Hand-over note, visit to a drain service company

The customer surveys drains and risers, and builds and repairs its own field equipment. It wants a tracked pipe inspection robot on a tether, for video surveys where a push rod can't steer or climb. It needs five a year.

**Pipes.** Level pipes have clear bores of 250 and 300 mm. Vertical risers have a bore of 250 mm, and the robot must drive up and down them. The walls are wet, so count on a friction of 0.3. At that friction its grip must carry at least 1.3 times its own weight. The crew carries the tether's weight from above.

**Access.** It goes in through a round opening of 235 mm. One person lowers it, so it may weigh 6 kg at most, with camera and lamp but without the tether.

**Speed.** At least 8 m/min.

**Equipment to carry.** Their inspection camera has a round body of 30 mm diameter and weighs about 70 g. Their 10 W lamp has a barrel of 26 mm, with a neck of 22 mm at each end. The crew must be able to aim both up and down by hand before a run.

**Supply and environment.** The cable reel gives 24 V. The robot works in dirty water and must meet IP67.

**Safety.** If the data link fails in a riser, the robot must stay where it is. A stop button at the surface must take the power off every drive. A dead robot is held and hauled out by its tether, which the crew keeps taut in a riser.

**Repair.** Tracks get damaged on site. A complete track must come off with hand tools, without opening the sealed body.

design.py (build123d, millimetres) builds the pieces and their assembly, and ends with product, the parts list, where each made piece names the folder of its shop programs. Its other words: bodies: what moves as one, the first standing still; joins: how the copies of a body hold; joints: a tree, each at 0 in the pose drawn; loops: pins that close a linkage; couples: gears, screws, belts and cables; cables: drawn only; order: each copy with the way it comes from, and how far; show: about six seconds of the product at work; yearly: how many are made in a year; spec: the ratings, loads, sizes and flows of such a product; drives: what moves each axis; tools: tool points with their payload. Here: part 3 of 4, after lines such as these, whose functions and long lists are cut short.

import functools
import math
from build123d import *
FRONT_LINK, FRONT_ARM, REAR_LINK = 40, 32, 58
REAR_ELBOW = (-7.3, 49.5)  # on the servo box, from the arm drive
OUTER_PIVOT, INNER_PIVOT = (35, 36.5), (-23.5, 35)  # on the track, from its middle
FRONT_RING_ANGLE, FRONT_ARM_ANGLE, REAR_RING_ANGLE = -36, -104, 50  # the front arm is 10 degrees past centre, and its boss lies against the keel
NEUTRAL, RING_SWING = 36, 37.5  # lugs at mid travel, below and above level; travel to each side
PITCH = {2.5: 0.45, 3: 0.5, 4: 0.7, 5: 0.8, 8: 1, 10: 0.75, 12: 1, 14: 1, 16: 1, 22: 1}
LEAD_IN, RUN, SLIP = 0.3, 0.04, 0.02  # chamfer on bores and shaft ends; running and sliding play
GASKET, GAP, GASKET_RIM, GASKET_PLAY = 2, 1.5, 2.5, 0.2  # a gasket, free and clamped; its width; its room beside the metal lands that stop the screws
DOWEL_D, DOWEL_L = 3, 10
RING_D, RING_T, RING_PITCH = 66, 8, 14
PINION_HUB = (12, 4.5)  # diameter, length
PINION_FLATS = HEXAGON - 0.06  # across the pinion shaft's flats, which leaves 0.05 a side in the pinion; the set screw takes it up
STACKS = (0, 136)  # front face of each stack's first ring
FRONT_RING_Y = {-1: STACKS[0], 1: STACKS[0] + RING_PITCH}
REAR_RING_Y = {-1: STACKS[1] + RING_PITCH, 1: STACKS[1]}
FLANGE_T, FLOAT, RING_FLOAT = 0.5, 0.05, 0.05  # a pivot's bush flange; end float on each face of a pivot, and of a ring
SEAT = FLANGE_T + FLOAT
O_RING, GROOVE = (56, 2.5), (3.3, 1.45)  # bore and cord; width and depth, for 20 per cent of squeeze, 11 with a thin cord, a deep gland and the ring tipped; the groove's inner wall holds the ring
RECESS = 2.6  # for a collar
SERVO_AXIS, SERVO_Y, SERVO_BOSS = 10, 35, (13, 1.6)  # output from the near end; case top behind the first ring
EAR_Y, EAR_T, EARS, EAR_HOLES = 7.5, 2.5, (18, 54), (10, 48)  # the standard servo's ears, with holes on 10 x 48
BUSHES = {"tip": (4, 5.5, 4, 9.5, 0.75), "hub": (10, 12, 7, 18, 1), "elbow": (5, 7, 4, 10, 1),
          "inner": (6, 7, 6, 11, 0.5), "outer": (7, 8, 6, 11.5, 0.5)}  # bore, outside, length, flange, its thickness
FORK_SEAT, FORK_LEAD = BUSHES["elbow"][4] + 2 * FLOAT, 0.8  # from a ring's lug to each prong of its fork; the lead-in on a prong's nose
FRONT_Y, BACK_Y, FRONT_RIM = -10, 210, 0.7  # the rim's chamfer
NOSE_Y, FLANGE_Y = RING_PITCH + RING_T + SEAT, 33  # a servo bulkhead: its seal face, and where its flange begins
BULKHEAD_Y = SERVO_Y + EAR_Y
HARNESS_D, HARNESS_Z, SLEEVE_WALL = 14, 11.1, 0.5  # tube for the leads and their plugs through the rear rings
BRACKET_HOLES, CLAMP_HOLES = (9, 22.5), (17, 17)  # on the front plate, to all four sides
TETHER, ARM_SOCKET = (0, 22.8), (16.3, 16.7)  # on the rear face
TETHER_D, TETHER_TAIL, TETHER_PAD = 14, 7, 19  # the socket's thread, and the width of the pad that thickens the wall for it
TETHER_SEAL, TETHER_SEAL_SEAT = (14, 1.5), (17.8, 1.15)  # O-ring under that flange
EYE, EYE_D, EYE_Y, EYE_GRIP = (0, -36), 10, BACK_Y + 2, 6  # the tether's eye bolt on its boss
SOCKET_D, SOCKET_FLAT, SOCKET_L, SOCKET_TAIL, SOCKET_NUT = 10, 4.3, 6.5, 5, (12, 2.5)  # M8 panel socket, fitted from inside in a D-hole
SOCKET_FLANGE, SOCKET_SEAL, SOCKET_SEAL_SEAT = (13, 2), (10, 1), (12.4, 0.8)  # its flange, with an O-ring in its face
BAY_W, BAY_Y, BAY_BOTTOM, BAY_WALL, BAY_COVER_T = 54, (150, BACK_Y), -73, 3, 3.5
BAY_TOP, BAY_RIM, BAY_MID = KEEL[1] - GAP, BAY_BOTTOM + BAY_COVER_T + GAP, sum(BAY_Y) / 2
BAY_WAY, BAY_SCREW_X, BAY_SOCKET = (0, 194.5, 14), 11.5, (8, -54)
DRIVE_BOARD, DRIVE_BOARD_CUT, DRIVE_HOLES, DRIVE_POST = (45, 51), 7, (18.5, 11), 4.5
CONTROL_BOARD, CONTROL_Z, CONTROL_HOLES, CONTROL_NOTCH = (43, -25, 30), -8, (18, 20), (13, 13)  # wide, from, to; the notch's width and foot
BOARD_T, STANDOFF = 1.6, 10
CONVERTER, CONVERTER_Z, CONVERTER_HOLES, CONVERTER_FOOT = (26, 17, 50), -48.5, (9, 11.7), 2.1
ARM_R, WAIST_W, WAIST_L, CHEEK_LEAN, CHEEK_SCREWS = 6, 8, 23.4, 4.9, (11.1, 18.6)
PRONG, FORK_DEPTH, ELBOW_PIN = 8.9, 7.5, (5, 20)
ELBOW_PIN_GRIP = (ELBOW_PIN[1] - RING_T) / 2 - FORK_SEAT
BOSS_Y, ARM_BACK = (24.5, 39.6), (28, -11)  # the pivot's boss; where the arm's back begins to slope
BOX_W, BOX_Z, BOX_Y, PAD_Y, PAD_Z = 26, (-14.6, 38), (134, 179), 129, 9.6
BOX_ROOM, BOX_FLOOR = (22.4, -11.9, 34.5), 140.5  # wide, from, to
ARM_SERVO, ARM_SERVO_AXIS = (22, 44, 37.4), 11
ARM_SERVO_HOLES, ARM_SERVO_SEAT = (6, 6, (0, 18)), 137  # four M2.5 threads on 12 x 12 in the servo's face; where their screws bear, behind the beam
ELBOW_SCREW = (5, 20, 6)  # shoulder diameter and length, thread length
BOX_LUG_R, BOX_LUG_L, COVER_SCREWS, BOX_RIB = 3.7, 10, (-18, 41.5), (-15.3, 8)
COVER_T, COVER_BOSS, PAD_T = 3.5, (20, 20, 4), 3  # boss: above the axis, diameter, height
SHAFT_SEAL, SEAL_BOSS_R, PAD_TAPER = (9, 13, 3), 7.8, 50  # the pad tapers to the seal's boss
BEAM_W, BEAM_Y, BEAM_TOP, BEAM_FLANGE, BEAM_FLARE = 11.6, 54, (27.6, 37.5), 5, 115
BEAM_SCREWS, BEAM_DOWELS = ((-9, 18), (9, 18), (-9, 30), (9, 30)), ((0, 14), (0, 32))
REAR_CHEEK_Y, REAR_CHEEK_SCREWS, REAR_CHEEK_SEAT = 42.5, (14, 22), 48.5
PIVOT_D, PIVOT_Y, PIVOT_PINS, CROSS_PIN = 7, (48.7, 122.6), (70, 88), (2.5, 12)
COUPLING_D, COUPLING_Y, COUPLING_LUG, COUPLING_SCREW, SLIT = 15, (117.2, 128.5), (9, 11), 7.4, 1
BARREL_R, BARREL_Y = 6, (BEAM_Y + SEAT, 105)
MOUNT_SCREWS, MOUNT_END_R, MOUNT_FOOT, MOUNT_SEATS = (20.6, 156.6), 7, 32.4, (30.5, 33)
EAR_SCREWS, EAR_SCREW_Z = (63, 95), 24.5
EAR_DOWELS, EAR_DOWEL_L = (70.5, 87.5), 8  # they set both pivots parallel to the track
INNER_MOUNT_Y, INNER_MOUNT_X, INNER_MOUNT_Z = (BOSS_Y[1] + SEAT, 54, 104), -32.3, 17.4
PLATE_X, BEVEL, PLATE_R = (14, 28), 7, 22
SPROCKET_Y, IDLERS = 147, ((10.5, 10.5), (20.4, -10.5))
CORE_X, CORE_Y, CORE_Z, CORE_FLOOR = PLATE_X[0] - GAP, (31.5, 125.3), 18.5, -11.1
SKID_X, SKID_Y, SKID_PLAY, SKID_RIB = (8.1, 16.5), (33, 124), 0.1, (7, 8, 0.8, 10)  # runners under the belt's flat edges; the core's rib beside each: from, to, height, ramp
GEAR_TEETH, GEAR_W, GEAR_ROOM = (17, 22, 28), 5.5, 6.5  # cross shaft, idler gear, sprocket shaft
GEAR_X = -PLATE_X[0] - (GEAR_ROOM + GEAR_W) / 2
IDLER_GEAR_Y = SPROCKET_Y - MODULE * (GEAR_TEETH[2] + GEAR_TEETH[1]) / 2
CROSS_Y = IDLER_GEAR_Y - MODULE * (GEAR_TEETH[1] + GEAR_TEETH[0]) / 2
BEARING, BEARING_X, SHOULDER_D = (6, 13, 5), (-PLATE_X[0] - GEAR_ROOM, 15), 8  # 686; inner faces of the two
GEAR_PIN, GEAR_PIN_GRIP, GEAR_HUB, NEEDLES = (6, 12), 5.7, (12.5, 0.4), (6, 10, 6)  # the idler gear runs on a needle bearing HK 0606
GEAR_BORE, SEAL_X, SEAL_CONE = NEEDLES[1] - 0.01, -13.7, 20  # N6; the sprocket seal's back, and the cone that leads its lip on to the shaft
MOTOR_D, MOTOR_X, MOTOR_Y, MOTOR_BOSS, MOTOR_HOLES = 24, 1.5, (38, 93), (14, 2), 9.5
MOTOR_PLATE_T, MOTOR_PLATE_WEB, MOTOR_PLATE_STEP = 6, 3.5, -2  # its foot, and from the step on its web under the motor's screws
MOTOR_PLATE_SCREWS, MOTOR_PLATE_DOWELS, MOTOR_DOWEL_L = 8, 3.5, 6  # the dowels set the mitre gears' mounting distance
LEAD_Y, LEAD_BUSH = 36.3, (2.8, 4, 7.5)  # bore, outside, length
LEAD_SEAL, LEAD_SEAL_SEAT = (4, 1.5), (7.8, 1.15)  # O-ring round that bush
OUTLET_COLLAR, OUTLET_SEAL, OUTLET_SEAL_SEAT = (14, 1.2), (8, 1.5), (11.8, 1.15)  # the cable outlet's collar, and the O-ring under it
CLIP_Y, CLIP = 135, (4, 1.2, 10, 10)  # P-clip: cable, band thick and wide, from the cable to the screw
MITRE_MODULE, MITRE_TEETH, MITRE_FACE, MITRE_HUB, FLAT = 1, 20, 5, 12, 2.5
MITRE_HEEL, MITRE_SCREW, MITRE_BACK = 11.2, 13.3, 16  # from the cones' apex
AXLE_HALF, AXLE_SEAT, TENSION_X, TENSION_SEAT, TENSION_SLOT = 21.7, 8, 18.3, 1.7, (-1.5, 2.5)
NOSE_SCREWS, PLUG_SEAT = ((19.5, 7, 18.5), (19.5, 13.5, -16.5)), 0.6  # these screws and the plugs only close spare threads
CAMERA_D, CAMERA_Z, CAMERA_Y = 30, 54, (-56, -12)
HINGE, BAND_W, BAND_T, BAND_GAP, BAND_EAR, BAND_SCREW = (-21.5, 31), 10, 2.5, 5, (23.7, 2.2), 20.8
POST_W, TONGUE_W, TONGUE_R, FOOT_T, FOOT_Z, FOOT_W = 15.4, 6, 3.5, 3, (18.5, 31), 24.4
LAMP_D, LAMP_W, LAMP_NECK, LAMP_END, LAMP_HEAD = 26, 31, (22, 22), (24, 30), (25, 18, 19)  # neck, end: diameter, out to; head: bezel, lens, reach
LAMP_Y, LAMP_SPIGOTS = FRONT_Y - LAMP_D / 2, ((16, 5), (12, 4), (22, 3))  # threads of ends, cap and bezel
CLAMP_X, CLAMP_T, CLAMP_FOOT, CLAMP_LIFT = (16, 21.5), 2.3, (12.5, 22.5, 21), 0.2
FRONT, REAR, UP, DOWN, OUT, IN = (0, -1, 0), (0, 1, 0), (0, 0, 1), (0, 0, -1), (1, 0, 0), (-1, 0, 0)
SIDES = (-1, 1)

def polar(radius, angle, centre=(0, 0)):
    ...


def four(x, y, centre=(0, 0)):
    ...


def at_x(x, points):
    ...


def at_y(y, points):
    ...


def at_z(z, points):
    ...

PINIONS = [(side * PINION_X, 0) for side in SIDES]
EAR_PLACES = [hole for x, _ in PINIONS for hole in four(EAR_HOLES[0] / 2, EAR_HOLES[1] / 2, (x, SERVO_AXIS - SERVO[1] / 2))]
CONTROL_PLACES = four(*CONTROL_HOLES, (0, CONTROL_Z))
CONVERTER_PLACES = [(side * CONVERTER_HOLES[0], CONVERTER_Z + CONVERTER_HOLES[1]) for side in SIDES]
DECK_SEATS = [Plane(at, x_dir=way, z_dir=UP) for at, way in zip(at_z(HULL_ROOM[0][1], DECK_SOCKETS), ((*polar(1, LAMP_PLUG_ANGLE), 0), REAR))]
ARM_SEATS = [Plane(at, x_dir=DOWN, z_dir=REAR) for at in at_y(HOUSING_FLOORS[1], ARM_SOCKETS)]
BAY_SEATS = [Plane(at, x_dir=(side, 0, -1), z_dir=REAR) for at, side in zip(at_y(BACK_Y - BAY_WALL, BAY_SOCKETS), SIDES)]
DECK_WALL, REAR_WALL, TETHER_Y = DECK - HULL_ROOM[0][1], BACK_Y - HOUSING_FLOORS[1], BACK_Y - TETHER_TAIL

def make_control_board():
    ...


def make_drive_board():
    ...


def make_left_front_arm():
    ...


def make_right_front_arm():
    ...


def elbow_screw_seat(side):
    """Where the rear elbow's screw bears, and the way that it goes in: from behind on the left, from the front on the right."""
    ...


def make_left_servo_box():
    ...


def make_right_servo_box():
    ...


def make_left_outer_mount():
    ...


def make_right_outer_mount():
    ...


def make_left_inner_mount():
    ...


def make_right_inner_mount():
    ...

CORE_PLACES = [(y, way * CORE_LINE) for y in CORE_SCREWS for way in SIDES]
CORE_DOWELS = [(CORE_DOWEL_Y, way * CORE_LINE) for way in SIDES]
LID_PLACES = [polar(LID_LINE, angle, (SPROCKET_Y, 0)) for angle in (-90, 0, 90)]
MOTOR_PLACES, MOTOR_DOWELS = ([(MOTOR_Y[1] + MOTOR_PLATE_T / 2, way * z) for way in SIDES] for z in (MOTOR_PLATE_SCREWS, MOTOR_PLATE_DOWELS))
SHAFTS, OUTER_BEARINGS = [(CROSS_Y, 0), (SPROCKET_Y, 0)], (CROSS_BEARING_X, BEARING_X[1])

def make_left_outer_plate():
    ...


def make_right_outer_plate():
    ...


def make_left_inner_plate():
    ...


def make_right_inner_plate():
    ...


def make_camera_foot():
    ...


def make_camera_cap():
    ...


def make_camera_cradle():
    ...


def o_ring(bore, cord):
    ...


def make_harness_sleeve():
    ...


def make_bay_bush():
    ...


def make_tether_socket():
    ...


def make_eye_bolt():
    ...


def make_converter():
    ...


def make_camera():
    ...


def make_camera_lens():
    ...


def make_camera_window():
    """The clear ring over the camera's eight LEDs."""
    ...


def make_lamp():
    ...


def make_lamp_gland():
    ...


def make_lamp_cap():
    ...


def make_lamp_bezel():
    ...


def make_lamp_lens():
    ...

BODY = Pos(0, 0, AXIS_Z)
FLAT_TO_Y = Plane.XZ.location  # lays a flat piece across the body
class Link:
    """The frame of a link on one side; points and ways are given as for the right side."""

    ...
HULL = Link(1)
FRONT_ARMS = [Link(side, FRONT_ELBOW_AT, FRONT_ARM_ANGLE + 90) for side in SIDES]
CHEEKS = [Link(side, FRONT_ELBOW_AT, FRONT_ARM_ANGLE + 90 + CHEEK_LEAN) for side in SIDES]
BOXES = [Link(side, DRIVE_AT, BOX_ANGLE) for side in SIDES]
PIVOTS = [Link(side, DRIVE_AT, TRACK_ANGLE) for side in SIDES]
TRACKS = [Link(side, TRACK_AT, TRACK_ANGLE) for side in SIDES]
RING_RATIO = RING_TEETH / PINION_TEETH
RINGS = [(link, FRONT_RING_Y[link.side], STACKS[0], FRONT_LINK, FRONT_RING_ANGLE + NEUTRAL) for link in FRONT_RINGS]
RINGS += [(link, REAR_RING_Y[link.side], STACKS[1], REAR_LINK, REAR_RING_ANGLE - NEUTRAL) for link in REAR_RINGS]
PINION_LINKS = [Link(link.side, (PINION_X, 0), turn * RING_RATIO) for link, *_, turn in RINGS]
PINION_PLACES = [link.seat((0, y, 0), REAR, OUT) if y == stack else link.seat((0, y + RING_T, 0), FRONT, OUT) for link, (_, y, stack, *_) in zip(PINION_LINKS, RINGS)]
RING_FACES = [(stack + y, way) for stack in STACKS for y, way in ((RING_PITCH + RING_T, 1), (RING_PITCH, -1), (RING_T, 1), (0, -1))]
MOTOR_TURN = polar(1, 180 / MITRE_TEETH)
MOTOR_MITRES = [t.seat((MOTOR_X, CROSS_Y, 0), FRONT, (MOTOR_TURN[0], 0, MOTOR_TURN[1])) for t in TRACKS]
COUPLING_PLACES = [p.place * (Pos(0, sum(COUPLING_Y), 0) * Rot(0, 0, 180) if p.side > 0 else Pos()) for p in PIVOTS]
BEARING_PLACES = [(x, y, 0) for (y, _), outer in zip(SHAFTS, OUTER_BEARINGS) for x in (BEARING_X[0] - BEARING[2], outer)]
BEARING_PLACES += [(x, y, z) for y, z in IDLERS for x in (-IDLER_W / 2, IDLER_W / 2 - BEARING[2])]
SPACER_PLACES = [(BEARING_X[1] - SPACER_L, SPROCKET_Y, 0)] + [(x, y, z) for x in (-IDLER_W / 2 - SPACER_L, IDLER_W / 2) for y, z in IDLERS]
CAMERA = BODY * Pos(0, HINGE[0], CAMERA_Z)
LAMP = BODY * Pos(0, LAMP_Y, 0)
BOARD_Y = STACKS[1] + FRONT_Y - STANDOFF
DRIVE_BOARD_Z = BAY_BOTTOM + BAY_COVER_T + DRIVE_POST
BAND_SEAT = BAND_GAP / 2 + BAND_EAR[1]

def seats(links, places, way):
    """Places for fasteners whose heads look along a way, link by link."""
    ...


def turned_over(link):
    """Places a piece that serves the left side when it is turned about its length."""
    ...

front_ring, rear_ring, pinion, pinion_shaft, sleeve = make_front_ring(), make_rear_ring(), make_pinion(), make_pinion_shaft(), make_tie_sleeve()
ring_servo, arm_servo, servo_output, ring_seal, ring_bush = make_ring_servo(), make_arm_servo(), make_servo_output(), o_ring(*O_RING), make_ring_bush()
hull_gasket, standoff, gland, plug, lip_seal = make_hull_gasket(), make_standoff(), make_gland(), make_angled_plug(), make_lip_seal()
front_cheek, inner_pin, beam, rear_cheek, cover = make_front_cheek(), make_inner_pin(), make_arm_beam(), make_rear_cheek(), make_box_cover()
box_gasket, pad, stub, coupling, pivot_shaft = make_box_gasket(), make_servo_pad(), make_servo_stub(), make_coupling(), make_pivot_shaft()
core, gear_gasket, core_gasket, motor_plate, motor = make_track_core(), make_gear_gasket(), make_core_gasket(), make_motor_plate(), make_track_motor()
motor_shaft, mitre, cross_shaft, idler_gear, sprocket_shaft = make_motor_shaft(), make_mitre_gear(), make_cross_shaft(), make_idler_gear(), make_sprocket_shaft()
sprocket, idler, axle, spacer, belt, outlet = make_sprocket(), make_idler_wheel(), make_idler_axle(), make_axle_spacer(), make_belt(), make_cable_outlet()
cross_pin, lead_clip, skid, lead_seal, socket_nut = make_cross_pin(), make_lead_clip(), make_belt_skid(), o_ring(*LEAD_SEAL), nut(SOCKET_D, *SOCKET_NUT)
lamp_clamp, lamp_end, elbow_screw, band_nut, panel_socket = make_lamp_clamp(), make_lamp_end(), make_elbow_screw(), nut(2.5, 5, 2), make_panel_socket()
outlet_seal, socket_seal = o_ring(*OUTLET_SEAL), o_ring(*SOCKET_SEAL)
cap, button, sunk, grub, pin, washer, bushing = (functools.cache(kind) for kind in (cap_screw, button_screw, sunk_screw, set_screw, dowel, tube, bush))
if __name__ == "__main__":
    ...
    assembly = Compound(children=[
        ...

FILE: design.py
        # ring drives
        *[link.place * Pos(0, y + RING_T / 2, 0) * Rot(0, 0, 90 - 90 * link.side) * front_ring for link, y, *_ in RINGS[:2]],  # Front ring
        *[link.place * Pos(0, y + RING_T / 2, 0) * Rot(0, 0, 90 - 90 * link.side) * rear_ring for link, y, *_ in RINGS[2:]],  # Rear ring
        *[link.seat((length, y + at, 0), way) * bushing("elbow") for link, y, _, length, _ in RINGS for at, way in ((0, FRONT), (RING_T, REAR))],  # Elbow bush
        *[HULL.seat((0, y + way * SEAT, 0), (0, -way, 0)) * ring_bush for y, way in RING_FACES],  # Ring bush
        *[HULL.seat((0, y + way * (SEAT + GROOVE[1]) / 2, 0), REAR) * ring_seal for y, way in RING_FACES],  # Ring seal
        *[BODY * Pos(x, stack + SERVO_Y, 0) * ring_servo for stack in STACKS for x, _ in PINIONS],  # Ring servo
        *[link.seat((0, stack + SERVO_Y - SERVO_BOSS[1], 0), REAR, OUT) * servo_output for link, (_, _, stack, *_) in zip(PINION_LINKS, RINGS)],  # Ring servo output
        *[p * cap(3, 8) for stack in STACKS for p in seats(HULL, at_y(stack + BULKHEAD_Y + EAR_T, EAR_PLACES), REAR)],  # Servo screw
        *[link.seat((0, stack, 0), REAR, OUT) * pinion_shaft for link, (_, _, stack, *_) in zip(PINION_LINKS, RINGS)],  # Pinion shaft
        *[p * pinion for p in PINION_PLACES],  # Pinion
        *[p * Plane((PINION_FLATS / 2 + 3, 0, RING_T + PINION_HUB[1] / 2), z_dir=OUT).location * grub(3, 3) for p in PINION_PLACES],  # Pinion set screw
        *[p * bushing("tip") for stack in STACKS for p in seats(HULL, at_y(stack - SEAT - RECESS, PINIONS), REAR)],  # Tip bush
        *[p * bushing("hub") for stack in STACKS for p in seats(HULL, at_y(stack + NOSE_Y + RECESS, PINIONS), FRONT)],  # Hub bush
        # electrics
        BODY * Pos(0, BOARD_Y, CONTROL_Z) * FLAT_TO_Y * make_control_board(),  # Control board-1
        BODY * Pos(0, BAY_MID, DRIVE_BOARD_Z) * make_drive_board(),  # Drive board-1
        *[p * standoff for p in seats(HULL, at_y(BOARD_Y + STANDOFF, CONTROL_PLACES), FRONT)],  # Standoff
        *[p * cap(2.5, 5) for p in seats(HULL, at_y(BOARD_Y - BOARD_T, CONTROL_PLACES), FRONT) + seats(HULL, at_z(DRIVE_BOARD_Z + BOARD_T, four(*DRIVE_HOLES, (0, BAY_MID))), UP)],  # Board screw
        HULL.seat((0, BOARD_Y + STANDOFF, CONVERTER_Z), FRONT, OUT) * make_converter(),  # Servo supply-1
        *[p * cap(2.5, 6) for p in seats(HULL, at_y(BOARD_Y + STANDOFF - CONVERTER_FOOT, CONVERTER_PLACES), FRONT)],  # Supply screw
        HULL.seat((0, STACKS[1] + FLANGE_Y, HARNESS_Z), FRONT) * make_harness_sleeve(),  # Harness sleeve-1
        HULL.seat((*BAY_WAY[:2], BAY_TOP - BAY_WALL), UP) * make_bay_bush(),  # Bay bush-1
        HULL.seat((TETHER[0], BACK_Y, TETHER[1]), REAR, OUT) * make_tether_socket(),  # Tether socket-1
        HULL.seat((TETHER[0], BACK_Y - TETHER_SEAL_SEAT[1] / 2, TETHER[1]), REAR) * o_ring(*TETHER_SEAL),  # Tether seal-1
        HULL.seat((EYE[0], EYE_Y, EYE[1]), REAR, OUT) * make_eye_bolt(),  # Tether eye-1
        *[BODY * p.location * panel_socket for p in DECK_SEATS],  # Deck socket
        *[BODY * p.offset(SOCKET_L).location * plug for p in DECK_SEATS],  # Deck plug
        *[BODY * p.location * panel_socket for p in ARM_SEATS],  # Arm socket
        *[BODY * p.offset(SOCKET_L).location * plug for p in ARM_SEATS],  # Arm plug
        *[BODY * p.location * panel_socket for p in BAY_SEATS],  # Rear socket
        *[BODY * p.offset(SOCKET_L).location * plug for p in BAY_SEATS],  # Rear plug
        *[HULL.seat(p.offset(wall).origin, p.z_dir, OUT) * socket_nut for planes, wall in ((DECK_SEATS, DECK_WALL), (ARM_SEATS, REAR_WALL), (BAY_SEATS, BAY_WALL)) for p in planes],  # Socket nut
        *[BODY * p.offset(-SOCKET_SEAL_SEAT[1] / 2).location * socket_seal for p in DECK_SEATS + ARM_SEATS + BAY_SEATS],  # Socket seal
        *[p * gland for p in seats(BOXES, [(0, BOX_Y[1] + GAP + COVER_T + COVER_BOSS[2], COVER_BOSS[0])], REAR)],  # Gland
        # front arms
        FRONT_ARMS[0].place * make_left_front_arm(),  # Left front arm-1
        FRONT_ARMS[1].place * make_right_front_arm(),  # Right front arm-1
        *[c.place * Pos(0, FRONT_RING_Y[c.side] - FORK_SEAT, 0) * front_cheek for c in CHEEKS],  # Front cheek
        *[c.seat((0, FRONT_RING_Y[c.side] - FORK_SEAT - PRONG, -z), FRONT) * sunk(3, 16) for c in CHEEKS for z in CHEEK_SCREWS],  # Front cheek screw
        *[a.seat((0, FRONT_RING_Y[a.side] + RING_T + FORK_SEAT + ELBOW_PIN_GRIP, 0), FRONT) * pin(*ELBOW_PIN) for a in FRONT_ARMS],  # Elbow pin
        *[a.seat((0, y, -FRONT_ARM), way) * bushing("inner") for a in FRONT_ARMS for y, way in zip(BOSS_Y, (FRONT, REAR))],  # Inner bush
        *[p * inner_pin for p in seats(TRACKS, at_y(0, [INNER_PIVOT]), REAR)],  # Inner pin
        *[p * washer(4.3, 12, 1) for p in seats(TRACKS, at_y(BOSS_Y[0] - SEAT - FLOAT, [INNER_PIVOT]), FRONT)],  # Pivot washer
        *[p * cap(4, 8) for p in seats(TRACKS, at_y(BOSS_Y[0] - SEAT - FLOAT - 1, [INNER_PIVOT]), FRONT)],  # Pivot screw
        # rear arms
        BOXES[0].place * make_left_servo_box(),  # Left servo box-1
        BOXES[1].place * make_right_servo_box(),  # Right servo box-1

        *[b.place * Pos(0, BOX_FLOOR, 0) * arm_servo for b in BOXES],  # Arm servo
        *[p.seat((0, BOX_FLOOR - SERVO_BOSS[1], 0), REAR, OUT) * servo_output for p in PIVOTS],  # Arm servo output
        *[p * cap(2.5, 8) for p in seats(BOXES, at_y(ARM_SERVO_SEAT, four(*ARM_SERVO_HOLES)), FRONT)],  # Arm servo screw
        *[b.seat((0, (BOX_FLOOR + ARM_SERVO[2] + BOX_Y[1] + GAP + PAD_T) / 2, 0), FRONT, OUT) * pad for b in BOXES],  # Servo pad
        *[b.place * Pos(0, BOX_Y[1] + (GAP + GASKET) / 2, 0) * FLAT_TO_Y * box_gasket for b in BOXES],  # Box gasket
        *[b.place * Pos(0, BOX_Y[1] + GAP, 0) * cover for b in BOXES],  # Box cover
        *[p * cap(3, 10) for p in seats(BOXES, [(0, BOX_Y[1] + GAP + COVER_T, z) for z in COVER_SCREWS], REAR)],  # Box cover screw
        *[p * lip_seal for p in seats(BOXES, [(0, PAD_Y + SHAFT_SEAL[2], 0)], FRONT)],  # Box seal
        *[p.seat((0, 0, 0), REAR, OUT) * stub for p in PIVOTS],  # Servo stub
        *[p * coupling for p in COUPLING_PLACES],  # Coupling
        *[p * Plane((-3.5, sum(COUPLING_Y) / 2, -COUPLING_SCREW), z_dir=IN).location * cap(2.5, 8) for p in COUPLING_PLACES],  # Coupling screw
        *[p.seat((0, 0, 0), REAR, OUT) * pivot_shaft for p in PIVOTS],  # Pivot shaft
        *[p.seat((0, y, CROSS_PIN[1] / 2 - 0.2), DOWN, OUT) * cross_pin for p in PIVOTS for y in PIVOT_PINS],  # Cross pin
        *[b.place * beam for b in BOXES],  # Arm beam
        *[p * pin(DOWEL_D, DOWEL_L) for p in seats(BOXES, at_y(PAD_Y + 5.5, BEAM_DOWELS), FRONT)],  # Beam dowel
        *[p * cap(3, 12) for p in seats(BOXES, at_y(PAD_Y - BEAM_FLANGE, BEAM_SCREWS), FRONT)],  # Beam screw
        *[b.place * rear_cheek for b in BOXES],  # Rear cheek
        *[p * cap(3, 12) for p in seats(BOXES, [(0, REAR_CHEEK_SEAT, z) for z in REAR_CHEEK_SCREWS], FRONT)],  # Rear cheek screw
        *[b.seat((0, y, 0), way) * bushing("outer") for b in BOXES for y, way in ((BEAM_Y, REAR), (BARREL_Y[1] + SEAT, FRONT))],  # Outer bush
        *[b.seat((REAR_ELBOW[0], elbow_screw_seat(b.side)[0] - b.side * FLOAT / 2, REAR_ELBOW[1]), (0, -b.side, 0)) * washer(5.3, 10, 1) for b in BOXES],  # Elbow washer
        *[b.seat((REAR_ELBOW[0], elbow_screw_seat(b.side)[0] - b.side * (1 + FLOAT), REAR_ELBOW[1]), (0, -b.side, 0)) * elbow_screw for b in BOXES],  # Elbow screw
        # mounts
        TRACKS[0].place * make_left_outer_mount(),  # Left outer mount-1
        TRACKS[1].place * make_right_outer_mount(),  # Right outer mount-1
        TRACKS[0].place * make_left_inner_mount(),  # Left inner mount-1
        TRACKS[1].place * make_right_inner_mount(),  # Right inner mount-1
        *[p * cap(5, 8) for p in seats(TRACKS, [(MOUNT_SEATS[0], y, 0) for y in MOUNT_SCREWS], OUT)],  # Mount end screw
        *[p * cap(4, 12) for p in seats(TRACKS, [(MOUNT_SEATS[1], y, EAR_SCREW_Z) for y in EAR_SCREWS], OUT)],  # Outer ear screw
        *[p * button(4, 12) for p in seats(TRACKS, [(INNER_MOUNT_X + PLUG_SEAT, y, EAR_SCREW_Z) for y in EAR_SCREWS], IN)],  # Inner ear screw
        *[p * pin(DOWEL_D, EAR_DOWEL_L) for p in seats(TRACKS, [(way * PLATE_X[1] - EAR_DOWEL_L / 2, y, EAR_SCREW_Z) for way in SIDES for y in EAR_DOWELS], OUT)],  # Mount dowel
        # track modules
        TRACKS[0].place * make_left_outer_plate(),  # Left outer plate-1
        TRACKS[1].place * make_right_outer_plate(),  # Right outer plate-1
        TRACKS[0].place * make_left_inner_plate(),  # Left inner plate-1
        TRACKS[1].place * make_right_inner_plate(),  # Right inner plate-1
        *[turned_over(t) * core for t in TRACKS],  # Track core
        *[t.seat(((GAP - GASKET) / 2 - PLATE_X[0], 0, 0), OUT, REAR) * gear_gasket for t in TRACKS],  # Gear gasket
        *[t.seat((CORE_X + (GAP - GASKET) / 2, 0, 0), OUT, REAR) * core_gasket for t in TRACKS],  # Core gasket
        *[t.place * Pos(x, 0, 0) * skid for t in TRACKS for x in (-SKID_X[1], SKID_X[0])[::t.side]],  # Belt skid
        *[p * pin(DOWEL_D, 36) for p in seats(TRACKS, at_x(-18, CORE_DOWELS), OUT)],  # Core dowel
        *[p * cap(3, 40) for p in seats(TRACKS, at_x(BEVEL - PLATE_X[1], CORE_PLACES), IN)],  # Core screw
        *[p * cap(2.5, 8) for p in seats(TRACKS, at_x(CORE_FLOOR, LID_PLACES), OUT)],  # Lid screw
        *[turned_over(t) * motor_plate for t in TRACKS],  # Motor plate
        *[p * cap(3, 8) for p in seats(TRACKS, at_x(-PLATE_X[0], MOTOR_PLACES), IN)],  # Motor plate screw
        *[p * pin(DOWEL_D, MOTOR_DOWEL_L) for p in seats(TRACKS, at_x(-PLATE_X[0], MOTOR_DOWELS), OUT)],  # Motor dowel
        *[t.seat((MOTOR_X, MOTOR_Y[1], 0), REAR, OUT) * motor for t in TRACKS],  # Track motor
        *[t.seat((MOTOR_X, MOTOR_Y[1], 0), REAR, (MOTOR_TURN[0], 0, MOTOR_TURN[1])) * motor_shaft for t in TRACKS],  # Motor shaft
        *[p * cap(3, 8) for p in seats(TRACKS, [(MOTOR_X, MOTOR_Y[1] + MOTOR_PLATE_WEB, way * MOTOR_HOLES) for way in SIDES], REAR)],  # Motor screw
        *[p * mitre for p in MOTOR_MITRES + [t.seat((MOTOR_X, CROSS_Y, 0), OUT, REAR) for t in TRACKS]],  # Mitre gear
        *[p * Plane((FLAT + 3, 0, MITRE_SCREW), z_dir=OUT).location * grub(3, 3) for p in MOTOR_MITRES],  # Mitre set screw
        *[t.seat((0, CROSS_Y, 0), OUT, REAR) * cross_shaft for t in TRACKS],  # Cross shaft
        *[t.seat((GEAR_X + GEAR_W, IDLER_GEAR_Y, 0), IN, (0, *polar(1, 180 / GEAR_TEETH[1]))) * idler_gear for t in TRACKS],  # Idler gear
        *[p * washer(NEEDLES[0] + SLIP, *NEEDLES[1:]) for p in seats(TRACKS, [(GEAR_X + (GEAR_W - NEEDLES[2]) / 2, IDLER_GEAR_Y, 0)], OUT)],  # Needle bearing
        *[p * pin(*GEAR_PIN) for p in seats(TRACKS, [(BEARING_X[0] - GEAR_PIN_GRIP, IDLER_GEAR_Y, 0)], OUT)],  # Gear pin
        *[t.seat((0, SPROCKET_Y, 0), OUT, FRONT) * sprocket_shaft for t in TRACKS],  # Sprocket shaft
        *[t.seat((0, SPROCKET_Y, 0), OUT, FRONT) * sprocket for t in TRACKS],  # Sprocket
        *[p * lip_seal for p in seats(TRACKS, at_x(SEAL_X, SHAFTS[1:]), OUT)],  # Sprocket seal
        *[p * washer(BEARING[0], 8.2, BEARING[2]) for p in seats(TRACKS, BEARING_PLACES, OUT)],  # Bearing inner ring
        *[p * washer(8.6, *BEARING[1:]) for p in seats(TRACKS, BEARING_PLACES, OUT)],  # Bearing outer ring
        *[p * idler for p in seats(TRACKS, at_x(0, IDLERS), OUT)],  # Idler wheel
        *[t.seat(at, OUT, REAR) * axle for t in TRACKS for at in at_x(0, IDLERS)],  # Idler axle
        *[p * spacer for p in seats(TRACKS, SPACER_PLACES, OUT)],  # Axle spacer
        *[p * cap(2.5, 12) for p in seats(TRACKS, [(way * TENSION_X, TENSION_SEAT, IDLERS[0][1]) for way in SIDES], FRONT)],  # Tension screw
        *[t.place * belt for t in TRACKS],  # Belt
        *[t.seat((-PLATE_X[1], LEAD_Y, 0), IN, REAR) * outlet for t in TRACKS],  # Cable outlet
        *[p * outlet_seal for p in seats(TRACKS, [(OUTLET_SEAL_SEAT[1] / 2 - PLATE_X[1], LEAD_Y, 0)], IN)],  # Outlet seal
        *[p * washer(LEAD_BUSH[0], LEAD_BUSH[1] - RUN, LEAD_BUSH[2]) for p in seats(TRACKS, [(CORE_FLOOR, LEAD_Y, 0)], IN)],  # Lead bush
        *[p * lead_seal for p in seats(TRACKS, [(LEAD_SEAL_SEAT[1] / 2 - PLATE_X[0], LEAD_Y, 0)], IN)],  # Lead seal
        *[t.seat((-PLATE_X[1], CLIP_Y, 0), IN, UP) * lead_clip for t in TRACKS],  # Lead clip
        *[p * button(4, 8) for p in seats(TRACKS, [(-PLATE_X[1] - 2 * CLIP[1], CLIP_Y, CLIP[3])], IN)],  # Clip screw
        *[p * button(4, 5) for p in seats(TRACKS, at_x(PLUG_SEAT - PLATE_X[1], IDLERS), IN)],  # Axle plug
        *[p * button(5, 5) for p in seats(TRACKS, [(PLUG_SEAT - PLATE_X[1], MOUNT_SCREWS[0], 0)], IN)],  # Mount plug
        *[p * washer(3.2, 7, 0.5) for p in seats(TRACKS, NOSE_SCREWS, FRONT)],  # Nose washer
        *[p * Pos(0, 0, 0.5) * cap(3, 6) for p in seats(TRACKS, NOSE_SCREWS, FRONT)],  # Nose screw
        # camera and lamp
        BODY * make_camera_foot(),  # Camera foot-1
        *[p * cap(2.5, 6) for p in seats(HULL, at_y(FRONT_Y - FOOT_T, four(*BRACKET_HOLES)[2:]), FRONT)],  # Foot screw
        CAMERA * make_camera_cradle(),  # Camera cradle-1
        CAMERA * Rot(0, 180, 0) * make_camera_cap(),  # Camera cap-1
        HULL.seat((POST_W / 2 - 2.5, *HINGE), OUT) * cap(2.5, 12),  # Pitch screw-1
        *[p * cap(2.5, 12) for p in seats(HULL, [(side * BAND_SCREW, HINGE[0], CAMERA_Z + BAND_SEAT) for side in SIDES], UP)],  # Band screw
        *[HULL.seat((side * BAND_SCREW, HINGE[0], CAMERA_Z - BAND_SEAT), DOWN, OUT) * band_nut for side in SIDES],  # Band nut
        HULL.seat((0, 0, CAMERA_Z), REAR) * make_camera(),  # Camera-1
        HULL.seat((0, 0, CAMERA_Z), REAR) * make_camera_lens(),  # Camera lens-1
        HULL.seat((0, 0, CAMERA_Z), REAR) * make_camera_window(),  # Camera window-1
        LAMP * make_lamp(),  # Lamp-1
        *[HULL.seat((0, LAMP_Y, 0), (side, 0, 0), (0, *polar(1, 170 + side * 10))) * lamp_end for side in SIDES],  # Lamp end
        HULL.seat((0, LAMP_Y, 0), IN) * make_lamp_gland(),  # Lamp gland-1
        HULL.seat((0, LAMP_Y, 0), OUT) * make_lamp_cap(),  # Lamp cap-1
        HULL.seat((0, LAMP_Y, 0), FRONT) * make_lamp_bezel(),  # Lamp bezel-1
        HULL.seat((0, LAMP_Y, 0), FRONT) * make_lamp_lens(),  # Lamp lens-1
        *[turned_over(Link(side)) * lamp_clamp for side in SIDES],  # Lamp clamp
        *[p * cap(2.5, 6) for p in seats(HULL, at_y(FRONT_Y - CLAMP_LIFT - FOOT_T, four(*CLAMP_HOLES)), FRONT)],  # Clamp screw
    ])


# ================================================================ the product
GREEN, BLUE, RED, BLACK = (f"{dye} anodised aluminium" for dye in ("#b4c23c", "#1d5a9e", "#a01c3c", "#26282a"))
ALUMINIUM, STAINLESS, WET_STEEL, SHAFT_STEEL, ACETAL, NBR = "aluminium 6061-T6", "stainless steel 303", "stainless steel 316", "stainless steel 420", "acetal (POM)", "rubber NBR"
MADE = [
    (ALUMINIUM, GREEN, "Front plate, Front spacer, Front bulkhead, Hull, Middle bulkhead, Rear spacer, Rear bulkhead, Rear housing"),
    (ALUMINIUM, BLUE, "Left front arm, Right front arm, Front cheek, Left servo box, Right servo box, Box cover, Arm beam, Rear cheek, Camera foot, Camera cradle, Camera cap"),
    (ALUMINIUM, RED, "Left outer mount, Right outer mount, Left inner mount, Right inner mount"),
    (ALUMINIUM, BLACK, "Drive bay, Bay cover, Left outer plate, Right outer plate, Left inner plate, Right inner plate, Track core, Sprocket, Idler wheel"),
    (ALUMINIUM, "aluminium", "Lamp clamp, Motor plate"),
    (STAINLESS, "stainless steel", "Front ring, Rear ring, Tie sleeve, Coupling, Idler axle, Axle spacer"),
    (SHAFT_STEEL, "stainless steel", "Pinion, Pinion shaft"),
    (WET_STEEL, "stainless steel", "Inner pin, Pivot shaft"),
    (SHAFT_STEEL, "stainless steel", "Servo stub, Cross shaft, Sprocket shaft, Idler gear"),  # hardened right through, which also keeps 420 from rusting
    (ACETAL, "black plastic", "Ring bush, Belt skid"),
    (NBR, "black rubber", "Hull gasket, Housing gasket, Bay gasket, Saddle gasket, Box gasket, Gear gasket, Core gasket"),
    ("silicone", "grey rubber", "Servo pad"),
    ("FR4", "green plastic", "Control board, Drive board"),
]
STANDARD = {
    "ISO4762 M2.5x5": "Board screw", "ISO4762 M2.5x6": "Supply screw, Foot screw, Clamp screw", "ISO4762 M2.5x8": "Coupling screw, Lid screw",
    "ISO4762 M2.5x12": "Tension screw, Pitch screw, Band screw", "ISO4762 M3x6": "Nose screw", "ISO4762 M3x8": "Servo screw, Motor plate screw, Motor screw",
    "ISO4762 M3x10": "Bay screw, Box cover screw", "ISO4762 M3x12": "Beam screw, Rear cheek screw", "ISO4762 M3x16": "Keel screw", "ISO4762 M3x40": "Core screw",
    "ISO4762 M4x8": "Pivot screw", "ISO4762 M4x12": "Outer ear screw", "ISO4762 M4x14": "Flange screw", "ISO4762 M4x45": "Front tie screw, Rear tie screw",
    "ISO4762 M5x8": "Mount end screw", "ISO10642 M2.5x10": "Bay cover screw", "ISO10642 M3x16": "Front cheek screw", "ISO7380 M4x5": "Axle plug", "ISO7380 M4x8": "Clip screw", "ISO7380 M4x12": "Inner ear screw", "ISO7380 M5x5": "Mount plug",
    "ISO4026 M3x3": "Pinion set screw, Mitre set screw", "ISO4032 M2.5": "Band nut", "ISO7089 M3": "Nose washer", "ISO7089 M5": "Elbow washer",
    "ISO2338 3x6": "Motor dowel", "ISO2338 3x8": "Mount dowel", "ISO2338 3x10": "Body dowel, Beam dowel", "ISO2338 3x36": "Core dowel", "ISO2338 5x20": "Elbow pin",
    "BEARING 686": "Bearing inner ring, Bearing outer ring",  # the stainless kind with two rubber seals; balls and seals are left out
}
RING_SERVO = "digital servo, standard case, coreless, titanium gears, 7.4 V, 3.4 N m and 4.8 A at stall, 460 deg/s, 200 deg of travel"
BIG_SERVO = "digital robot servo 44 x 22 x 40, aluminium case with four M2.5 face threads and no ears, coreless, 7.4 V, 4.5 N m and 4.8 A at stall, 350 deg/s"
GEAR_MOTOR = "planetary gear motor 24 mm, brushed, 24 V, 3.7 ohm, 112 rpm and 1.4 N m at 1.1 A, 2.5 N m at 2 A for seconds, output on two ball bearings"
CAMERA_UNIT = "inspection camera 520 lines, 100 deg, with 8 LEDs, 12 to 24 V 1.5 W, IP68"
LAMP_UNIT = "LED lamp 10 W, 930 lm, 60 deg, 9 to 30 V with its own driver, waterproof"


def unit(name, material, finish, grams, *threads):
    entry = {"bought": name, "material": material, "finish": finish, "grams": grams}
    return entry | {"threads": list(threads)} if threads else entry


def thread(male, d, z0, z1, x=0, y=0):
    return {"male": male, "d": d, "pitch": PITCH[d], "from": [x, y, z0], "to": [x, y, z1]}


def lamp_thread(male, kind, start, way):
    d, length = LAMP_SPIGOTS[kind]
    return {"male": male, "d": d, "pitch": PITCH[d], "from": [abs(v) * start for v in way], "to": [abs(v) * start + v * length for v in way]}


def m8_socket(pins):
    return unit(f"panel socket M8 for a D-hole, {pins}, with leads, IP67", "brass, nickel plated", "nickel", 4, thread(True, SOCKET_D, SOCKET_L, 0), thread(False, 8, SOCKET_L, SOCKET_L - 6))


def m8_plug(pins):
    return unit(f"moulded angled cable plug M8, {pins}, IP67", "polyurethane and brass", "black plastic", 7, thread(True, 8, 0, -4))


def polymer_bush(kind, grams):
    return unit("flanged plain bush {} x {} x {}, flange {}, plastic".format(*BUSHES[kind]), "filled pa6 with solid lubricant", "dark grey plastic", grams)


PIECES = {name: {"folder": name.lower().replace(" ", "_"), "material": material, "finish": finish} for material, finish, names in MADE for name in names.split(", ")}
PIECES |= {name: {"bought": size, "finish": "stainless steel"} for size, names in STANDARD.items() for name in names.split(", ")}
PIECES["Tension screw"]["finish"] = "blackened steel"
PIECES |= {
    "Ring seal": {"bought": "ORING 56x2.5"},  # 50 Shore NBR, PTFE coated
    "Lead seal": {"bought": "ORING 4x1.5"},
    "Outlet seal": {"bought": "ORING 8x1.5"},
    "Socket seal": {"bought": "ORING 10x1"},
    "Tether seal": {"bought": "ORING 14x1.5"},
    "Ring servo": unit(RING_SERVO, "aluminium and pa6", "black plastic", 66),
    "Ring servo output": unit(RING_SERVO, "titanium", "steel", 2),
    "Arm servo": unit(BIG_SERVO, "aluminium", BLACK, 76, *[{"male": False, "d": 2.5, "pitch": PITCH[2.5], "from": [x, 0, z], "to": [x, 6, z]} for x, z in four(*ARM_SERVO_HOLES)]),
    "Arm servo screw": unit("sealing cap screw M2.5 x 8, stainless", "stainless steel", "stainless steel", 0.5, thread(True, 2.5, 0, -8)),
    "Arm servo output": unit(BIG_SERVO, "titanium", "steel", 2),
    "Track motor": unit(GEAR_MOTOR, "steel", "steel", 135, *[thread(False, 3, 0, -6, y=way * MOTOR_HOLES) for way in SIDES]),
    "Motor shaft": unit(GEAR_MOTOR, "hardened steel", "steel", 5),
    "Mitre gear": unit("mitre gear, module 1, 20 teeth, face 5, D bore 6, case-hardened steel, 60 HRC", "hardened steel", "blackened steel", 10,
                       {"male": False, "d": 3, "pitch": 0.5, "from": [FLAT, 0, MITRE_SCREW], "to": [MITRE_HUB / 2, 0, MITRE_SCREW]}),
    "Belt": unit("rubber track belt 25.6 wide, 19 treads, toothed inside, 38 cogs of 10.14 pitch, with cords", "rubber", "black rubber", 52),
    "Tip bush": polymer_bush("tip", 0.12), "Hub bush": polymer_bush("hub", 0.6),
    "Elbow bush": unit("flanged plain bush {} x {} x {}, flange {}, bronze with a PTFE lining, 140 MPa".format(*BUSHES["elbow"]), "bronze", "steel", 0.9),
    "Needle bearing": unit("drawn cup needle roller bearing HK 0606, 6 x 10 x 6", "hardened steel", "steel", 1.5),
    "Inner bush": polymer_bush("inner", 0.13), "Outer bush": polymer_bush("outer", 0.15),
    "Box seal": unit("rotary shaft seal 9 x 13 x 3, nbr", "rubber", "black rubber", 0.4),
    "Sprocket seal": unit("rotary shaft seal 9 x 13 x 3, nbr", "rubber", "black rubber", 0.4),
    "Elbow screw": unit("shoulder screw 5 x 20, M4 x 6, stainless", "stainless steel", "stainless steel", 5.5, thread(True, 4, -ELBOW_SCREW[1], -sum(ELBOW_SCREW[1:]))),
    "Cross pin": unit("slotted spring pin ISO 8752 2.5 x 12, heavy duty, stainless", "stainless spring steel", "stainless steel", 0.27),
    "Gear pin": unit("hardened dowel pin 6 m6 x 12, steel, ISO 8734", "hardened steel", "steel", 2.6),
    "Lead clip": unit("nylon P-clip 4 mm, 10 wide, M4, black", "pa6", "black plastic", 0.55),
    "Pivot washer": unit("large washer ISO7093 M4, 12 x 1, stainless", "stainless steel", "stainless steel", 0.8),
    "Standoff": unit("male-female hexagon standoff M2.5 x 10 + 4, 5 across flats, brass", "brass", "brass", 1.7, thread(True, 2.5, 0, -3.9), thread(False, 2.5, STANDOFF, STANDOFF - 6)),
    "Servo supply": unit("step-down converter 24 V to 7.4 V, 35 A, potted in aluminium", "aluminium", "blackened steel", 62),
    "Tether socket": unit("hybrid panel socket M14 x 1, 17 across flats, 2 x 16 A and 6 signal pins, with leads, IP68", "brass, nickel plated", "nickel", 18, thread(True, TETHER_D, 0, -TETHER_TAIL)),
    "Deck socket": m8_socket("A-coded, 4 pins, 30 V, 4 A"), "Deck plug": m8_plug("A-coded, 4 pins, 30 V, 4 A"),
    "Arm socket": m8_socket("B-coded, 5 pins, 30 V, 6 A on two pins a pole"), "Arm plug": m8_plug("B-coded, 5 pins, 30 V, 6 A on two pins a pole"),
    "Socket nut": unit("thin panel nut M10 x 0.75, 12 across flats", "brass, nickel plated", "nickel", 1, thread(False, SOCKET_D, 0, SOCKET_NUT[1])),
    "Gland": unit("cable gland M8 x 1, cable 2.5 to 4 mm, IP68", "brass, nickel plated", "nickel", 6, thread(True, 8, 0, -5)),
    "Cable outlet": unit("low swivel elbow cable gland M8 x 1, cable 3.5 mm, IP68", "pa6", "black plastic", 3, thread(True, 8, 0, -6)),
    "Harness sleeve": unit("polyamide tube 14 x 13, cut to length", "pa6", "white plastic", 1),
    "Bay bush": unit("cable bush for a 14 mm hole, polyamide", "pa6", "black plastic", 0.6),
    "Lead bush": unit("cable bush for a 4 mm hole, polyamide", "pa6", "black plastic", 0.05),
    "Tether eye": unit("eye bolt M4 x 6, stainless A2", "stainless steel", "stainless steel", 6, thread(True, 4, 0, -EYE_GRIP)),
    "Camera": unit(CAMERA_UNIT, "stainless steel", "stainless steel", 68),
    "Camera lens": unit(CAMERA_UNIT, "glass", "black plastic", 0.5),
    "Camera window": unit(CAMERA_UNIT, "PC", "clear", 2),
    "Lamp": unit(LAMP_UNIT, "aluminium", BLACK, 36, lamp_thread(True, 2, 5 - LAMP_HEAD[2], FRONT), *[lamp_thread(False, 0, side * LAMP_W / 2, (-side, 0, 0)) for side in SIDES]),
    "Lamp end": unit(LAMP_UNIT, "aluminium", "aluminium", 14, lamp_thread(True, 0, LAMP_W / 2, DOWN), lamp_thread(False, 1, LAMP_END[1], DOWN)),
    "Lamp gland": unit(LAMP_UNIT, "aluminium", "dark grey paint", 1, lamp_thread(True, 1, LAMP_END[1], DOWN)),
    "Lamp cap": unit(LAMP_UNIT, "aluminium", "dark grey paint", 3, lamp_thread(True, 1, LAMP_END[1], DOWN)),
    "Lamp bezel": unit(LAMP_UNIT, "aluminium", "aluminium", 3, lamp_thread(False, 2, LAMP_HEAD[2] - 5, UP)),
    "Lamp lens": unit(LAMP_UNIT, "acrylic", "#a4bc68 plastic", 1.5),
}
PIECES |= {"Rear socket": dict(PIECES["Deck socket"]), "Rear plug": dict(PIECES["Deck plug"])}


def copies(name, *numbers):
    return [f"{name}-{n}" for n in numbers]


def block(name, k, count=1):
    """The k-th run of a piece's copies, counted from 0."""
    return copies(name, *range(k * count + 1, (k + 1) * count + 1))


def put(names, way=None, travel=30, **more):
    return {"put": [names] if isinstance(names, str) else names} | ({"from": list(way), "travel": travel} if way else {}) | more


def group(name, *steps):
    return {"group": name, "steps": list(steps)}


def hinge(name, on, at, axis, limits=None, moves=None, **more):
    return {"name": name, "type": "hinge", "on": on, "moves": moves or name, "at": at, "axis": axis} | ({"range": limits} if limits else {}) | more


# Dowels, spring pins, bushes and lip seals bring their own oversize to a press fit, and are drawn line to line
# Screws are set with a medium threadlocker, and the boxes' glands and the arm servos' screws seal on their own O-rings, which are left out
# Ring seals, ring bushes and all teeth are packed with a PTFE grease; the arm servos and the converter are seated on thermal paste
BODIES, JOINS, JOINTS, LOOPS, COUPLES, DRIVES, CABLES = {"body": []}, [], [], [], [], [], []
HANDS = ("left", "right")
RING_NAMES = copies("Front ring", 1, 2) + copies("Rear ring", 1, 2)
ARM_NEUTRAL, ELBOW_NEUTRAL = -51.5, 81  # the arm drive and the front elbow in the neutral pose, from this stance
ARM_SWING = (-50, 76)  # from neutral: past the pose for a flat floor, and past that for a vertical 224 mm pipe
ELBOW_RANGE, ELBOW_FREE = [-37, 167], (36, 22)  # the front arm meets the body or its ring at both ends; where the rings stand for so wide a swing

for k, (link, y, stack, _, turn) in enumerate(RINGS):
    hand, end, n, axis = HANDS[k % 2], ("front", "rear")[k // 2], k + 1, [0, -link.side, 0]
    name, wheel = f"{hand} {end} ring", f"{hand} {end} pinion"
    BODIES[name] = [RING_NAMES[k], *block("Elbow bush", k, 2)]
    BODIES[wheel] = [f"{piece}-{n}" for piece in ("Pinion", "Pinion shaft", "Pinion set screw", "Ring servo output")]
    JOINS += [[bush_name, RING_NAMES[k], "press"] for bush_name in block("Elbow bush", k, 2)]
    JOINS += [[f"Tip bush-{n}", ("Front plate-1", "Middle bulkhead-1")[k // 2], "press"], [f"Hub bush-{n}", ("Front bulkhead-1", "Rear bulkhead-1")[k // 2], "press"]]
    # a ring has its whole travel from the neutral pose; the arm drive turns with it
    first = {f"{hand} front elbow": ELBOW_NEUTRAL} | ({f"{hand} front ring": 0} if k > 1 else {f"{hand} rear ring": NEUTRAL - REAR_RING_ANGLE})
    JOINTS += [hinge(name, "body", HULL.point(0, y + RING_T / 2, 0), axis, [-RING_SWING - turn, RING_SWING - turn], after=first),
               hinge(wheel, "body", PINION_LINKS[k].point(0, y + RING_T / 2, 0), axis)]
    COUPLES.append({"follows": wheel, "drive": name, "ratio": RING_RATIO, "between": [f"Pinion-{n}", RING_NAMES[k]]})
    # The servo's torque x 48 / 19, less 13 per cent for teeth and bushes and 0.75 N m for the two seals: at its lasting 1.6 A, and at stall.
    # A ring that only holds has that friction on its side: 2.9 N m then takes 1.2 A.
    DRIVES.append({"joint": name, "by": [f"Ring servo-{n}", f"Ring servo output-{n}"], "rated": 1.7, "peak": 6.7, "speed": 182})

for k, (hand, arm, box, track) in enumerate(zip(HANDS, FRONT_ARMS, BOXES, TRACKS)):
    n, own, side, axis = k + 1, hand.capitalize(), track.side, [0, -track.side, 0]
    inner_rings, outer_rings = block("Bearing inner ring", k, 8), block("Bearing outer ring", k, 8)
    wheels, spacers, forward = block("Idler wheel", k, 2), block("Axle spacer", k, 5), track.way((side, 0, 0))
    front_arm_copy, box_copy, outer_mount_copy, inner_mount_copy, outer_copy, inner_copy = (
        f"{own} {piece}-1" for piece in ("front arm", "servo box", "outer mount", "inner mount", "outer plate", "inner plate"))

    def some(*pieces):
        """This side's copies of pieces, given with their count."""
        return [name for piece, count in (p if isinstance(p, tuple) else (p, 1) for p in pieces) for name in block(piece, k, count)]

    BODIES[f"{hand} front arm"] = [front_arm_copy, *some("Front cheek", ("Front cheek screw", 2), "Elbow pin", ("Inner bush", 2))]
    BODIES[f"{hand} rear arm"] = [box_copy, *some("Gland", "Arm servo", ("Arm servo screw", 4), "Servo pad", "Box gasket", "Box cover", ("Box cover screw", 2), "Box seal", "Arm beam", ("Beam dowel", 2),
                                                                    ("Beam screw", 4), "Rear cheek", ("Rear cheek screw", 2), ("Outer bush", 2), "Elbow washer", "Elbow screw")]
    BODIES[f"{hand} track"] = [outer_copy, inner_copy, outer_mount_copy, inner_mount_copy, *outer_rings[:4], *inner_rings[4:], *spacers[1:], *some(
        "Arm servo output", "Servo stub", "Coupling", "Coupling screw", "Pivot shaft", ("Cross pin", 2), "Inner pin", "Pivot washer", "Pivot screw", ("Mount end screw", 2),
        ("Outer ear screw", 2), ("Inner ear screw", 2), "Track core", "Gear gasket", "Core gasket", ("Core dowel", 2), ("Core screw", 6), ("Lid screw", 3), "Motor plate",
        ("Motor plate screw", 2), ("Motor dowel", 2), "Track motor", ("Motor screw", 2), "Gear pin", "Sprocket seal", ("Idler axle", 2), ("Tension screw", 2), "Belt", "Cable outlet", "Outlet seal", "Lead bush",
        "Lead seal", ("Belt skid", 2), ("Mount dowel", 4), "Lead clip", "Clip screw", ("Axle plug", 2), "Mount plug", ("Nose washer", 2), ("Nose screw", 2))]
    BODIES[f"{hand} motor"] = some("Motor shaft", "Mitre gear", "Mitre set screw")
    BODIES[f"{hand} cross shaft"] = [f"Cross shaft-{n}", f"Mitre gear-{n + 2}", *inner_rings[:2]]
    BODIES[f"{hand} idler gear"] = some("Idler gear", "Needle bearing")
    BODIES[f"{hand} sprocket"] = [*some("Sprocket shaft", "Sprocket"), spacers[0], *inner_rings[2:4]]
    BODIES[f"{hand} upper idler"], BODIES[f"{hand} lower idler"] = [wheels[0], *outer_rings[4:6]], [wheels[1], *outer_rings[6:]]
    pressed = [(some("Elbow pin", ("Inner bush", 2)), front_arm_copy), (some("Box seal", ("Beam dowel", 2)), box_copy), (some("Inner pin"), inner_mount_copy),
               (some(("Outer bush", 2))[:1], f"Rear cheek-{n}"), (some(("Outer bush", 2))[1:], f"Arm beam-{n}"), (some(("Cross pin", 2)), outer_mount_copy),
               (some("Sprocket seal", ("Core dowel", 2), ("Motor dowel", 2)), f"Track core-{n}"), (some("Gear pin"), inner_copy), (outer_rings[1:4:2], outer_copy),
               (outer_rings[4:6], wheels[0]), (outer_rings[6:], wheels[1]), (some("Needle bearing"), f"Idler gear-{n}"),
               (block("Mount dowel", 2 * k, 2), inner_copy), (block("Mount dowel", 2 * k + 1, 2), outer_copy)]
    JOINS += [[name, seat, "press"] for names, seat in pressed for name in names]
    JOINS += [[f"Coupling-{n}", f"{piece}-{n}", "clamp"] for piece in ("Pivot shaft", "Servo stub")]
    JOINS += [[f"Servo pad-{n}", f"Box cover-{n}", "glue"], [f"Lead bush-{n}", f"Track core-{n}", "glue"]]  # the pad is self-adhesive
    JOINTS += [
        # both elbows are free pivots, which the two rings and the arm drive set through the closed chain; folded, the front arm lies on the keel
        hinge(f"{hand} front elbow", f"{hand} front ring", arm.point(0, FRONT_RING_Y[side] + RING_T / 2, 0), axis, ELBOW_RANGE, f"{hand} front arm",
              after={f"{hand} front ring": ELBOW_FREE[0], f"{hand} rear ring": ELBOW_FREE[1]}),
        hinge(f"{hand} rear elbow", f"{hand} rear ring", box.point(REAR_ELBOW[0], REAR_RING_Y[side] + RING_T / 2, REAR_ELBOW[1]), axis, moves=f"{hand} rear arm"),
        hinge(f"{hand} arm drive", f"{hand} rear arm", box.point(0, sum(BARREL_Y) / 2, 0), axis, [ARM_NEUTRAL + swing for swing in ARM_SWING], f"{hand} track"),
        hinge(f"{hand} sprocket", f"{hand} track", track.point(0, SPROCKET_Y, 0), forward),
        hinge(f"{hand} idler gear", f"{hand} track", track.point(GEAR_X + GEAR_W / 2, IDLER_GEAR_Y, 0), forward),
        hinge(f"{hand} cross shaft", f"{hand} track", track.point(0, CROSS_Y, 0), forward),
        hinge(f"{hand} motor", f"{hand} track", track.point(MOTOR_X, MOTOR_Y[1], 0), [0, side, 0]),
        *[hinge(f"{hand} {which} idler", f"{hand} track", track.point(0, *at), forward) for which, at in zip(("upper", "lower"), IDLERS)],
    ]
    LOOPS.append({"between": [f"{hand} front arm", f"{hand} track"], "at": arm.point(0, sum(BOSS_Y) / 2, -FRONT_ARM), "axis": axis})
    COUPLES += [
        {"follows": f"{hand} idler gear", "drive": f"{hand} sprocket", "ratio": -GEAR_TEETH[2] / GEAR_TEETH[1], "between": some("Idler gear", "Sprocket shaft")},
        {"follows": f"{hand} cross shaft", "drive": f"{hand} idler gear", "ratio": -GEAR_TEETH[1] / GEAR_TEETH[0], "between": some("Cross shaft", "Idler gear")},
        {"follows": f"{hand} motor", "drive": f"{hand} cross shaft", "ratio": 1, "between": copies("Mitre gear", n, n + 2)},
        *[{"follows": f"{hand} {which} idler", "drive": f"{hand} sprocket", "between": [wheel, f"Sprocket-{n}"], "belt": f"Belt-{n}"} for which, wheel in zip(("upper", "lower"), wheels)],
    ]
    # arm drive: 1.5 N m at its lasting 1.6 A; the 3.6 N m that a move may ask is for seconds
    # mitre gears: 170 N on a tooth at rated pull and 304 N in a jam; with a load factor of 1.5 that is 177 and 317 MPa at the root, 990 and 1330 on the flank
    # sprocket: 112 rpm x 17 / 28 feeds the belt at 0.15 m/s; 1.8 N m pulls 86 N, less about 12 N on the skids; the bridge's 2 A limit sets the peak
    DRIVES += [{"joint": f"{hand} arm drive", "by": some("Arm servo", "Arm servo output"), "rated": 1.5, "peak": 4.5, "speed": 350},
               {"joint": f"{hand} sprocket", "by": some("Track motor", "Motor shaft"), "rated": 1.8, "peak": 3.6, "speed": 408}]

BODIES["camera"] = [f"{piece}-1" for piece in ("Camera cradle", "Camera cap", "Camera", "Camera lens", "Camera window", "Pitch screw")] + copies("Band screw", 1, 2) + copies("Band nut", 1, 2)
BODIES["lamp"] = [f"{piece}-1" for piece in ("Lamp", "Lamp gland", "Lamp cap", "Lamp bezel", "Lamp lens")] + copies("Lamp end", 1, 2)
JOINTS += [hinge("camera pitch", "body", HULL.point(0, *HINGE), [1, 0, 0], [-10, 66], "camera", holds_by=["Camera cradle-1", "Camera foot-1"]),
           hinge("lamp pitch", "body", HULL.point(0, LAMP_Y, 0), [1, 0, 0], [-80, 88], "lamp", holds_by=["Lamp clamp-1", "Lamp end-1"])]
JOINS += [[name, seat, "press"] for k, seat in enumerate(("Front bulkhead-1", "Middle bulkhead-1", "Rear bulkhead-1")) for name in block("Body dowel", k, 2)]
JOINS += [[f"Ring bush-{n}", f"{seat}-1", "press"] for n, seat in enumerate(("Front bulkhead", "Front spacer", "Front spacer", "Front plate", "Rear bulkhead", "Rear spacer", "Rear spacer", "Middle bulkhead"), 1)]

JOINS += [["Harness sleeve-1", "Rear bulkhead-1", "glue"], ["Bay bush-1", "Drive bay-1", "glue"]]
JOINS += [["Camera-1", half, "clamp"] for half in ("Camera cradle-1", "Camera cap-1")]
JOINS += [["Camera lens-1", "Camera-1", "glue"], ["Camera window-1", "Camera-1", "glue"], ["Lamp lens-1", "Lamp-1", "glue"]]  # inside the bought units


def ring_face(n, way):
    return put(f"Ring bush-{n}", way, 8), put(f"Ring seal-{n}", way, 8)


def socket_steps(k, name, planes, **way):
    """Two panel sockets get their O-rings and go into their wall from inside; their nuts go on from outside."""
    groups = [group(f"{name} {j}".lower(), put(f"{name}-{j}"), put(f"Socket seal-{2 * k + j}", plane.z_dir, 10)) for j, plane in enumerate(planes, 1)]
    return [*groups, *[put("@" + socket["group"], **way) for socket in groups], put(block("Socket nut", k, 2), planes[0].z_dir, 8)]


def servo_steps(k):
    """Two servos go on their bulkhead from behind, with their splines into the pinion shafts."""
    return [*[put([f"Ring servo-{n}", f"Ring servo output-{n}"], REAR, 25) for n in (2 * k + 1, 2 * k + 2)], put(block("Servo screw", k, 8), REAR, 40)]


def stack_steps(k, bulkhead, spacer_copy):
    """The two rings with their pinions go on a bulkhead from the front."""
    steps = [put(bulkhead), put(block("Hub bush", k, 2), FRONT, 12), *ring_face(4 * k + 1, FRONT), put(block("Body dowel", 2 * k, 2), REAR, 12)]
    for j, n in enumerate(sorted((2 * k + 1, 2 * k + 2), key=lambda n: -RINGS[n - 1][1])):
        face, ring_copy = 4 * k + 2 * j + 1, RING_NAMES[n - 1]
        steps += [group(f"pinion {n}", put(f"Pinion shaft-{n}"), put(f"Pinion-{n}", FRONT, 35), put(f"Pinion set screw-{n}", PINION_LINKS[n - 1].way(OUT), 6)), put(f"@pinion {n}", FRONT, 50),
                  group(f"ring {n}", put(ring_copy), put(f"Elbow bush-{2 * n - 1}", FRONT, 6), put(f"Elbow bush-{2 * n}", REAR, 6)),
                  put(f"@ring {n}", FRONT, 40), put(block("Tie sleeve", 2 * k + j, 3), FRONT, 30)]
        if j == 0:
            steps += [group(f"spacer {k + 1}", put(spacer_copy), *ring_face(face + 1, REAR), *ring_face(face + 2, FRONT)), put(f"@spacer {k + 1}", FRONT, 30)]
    return steps
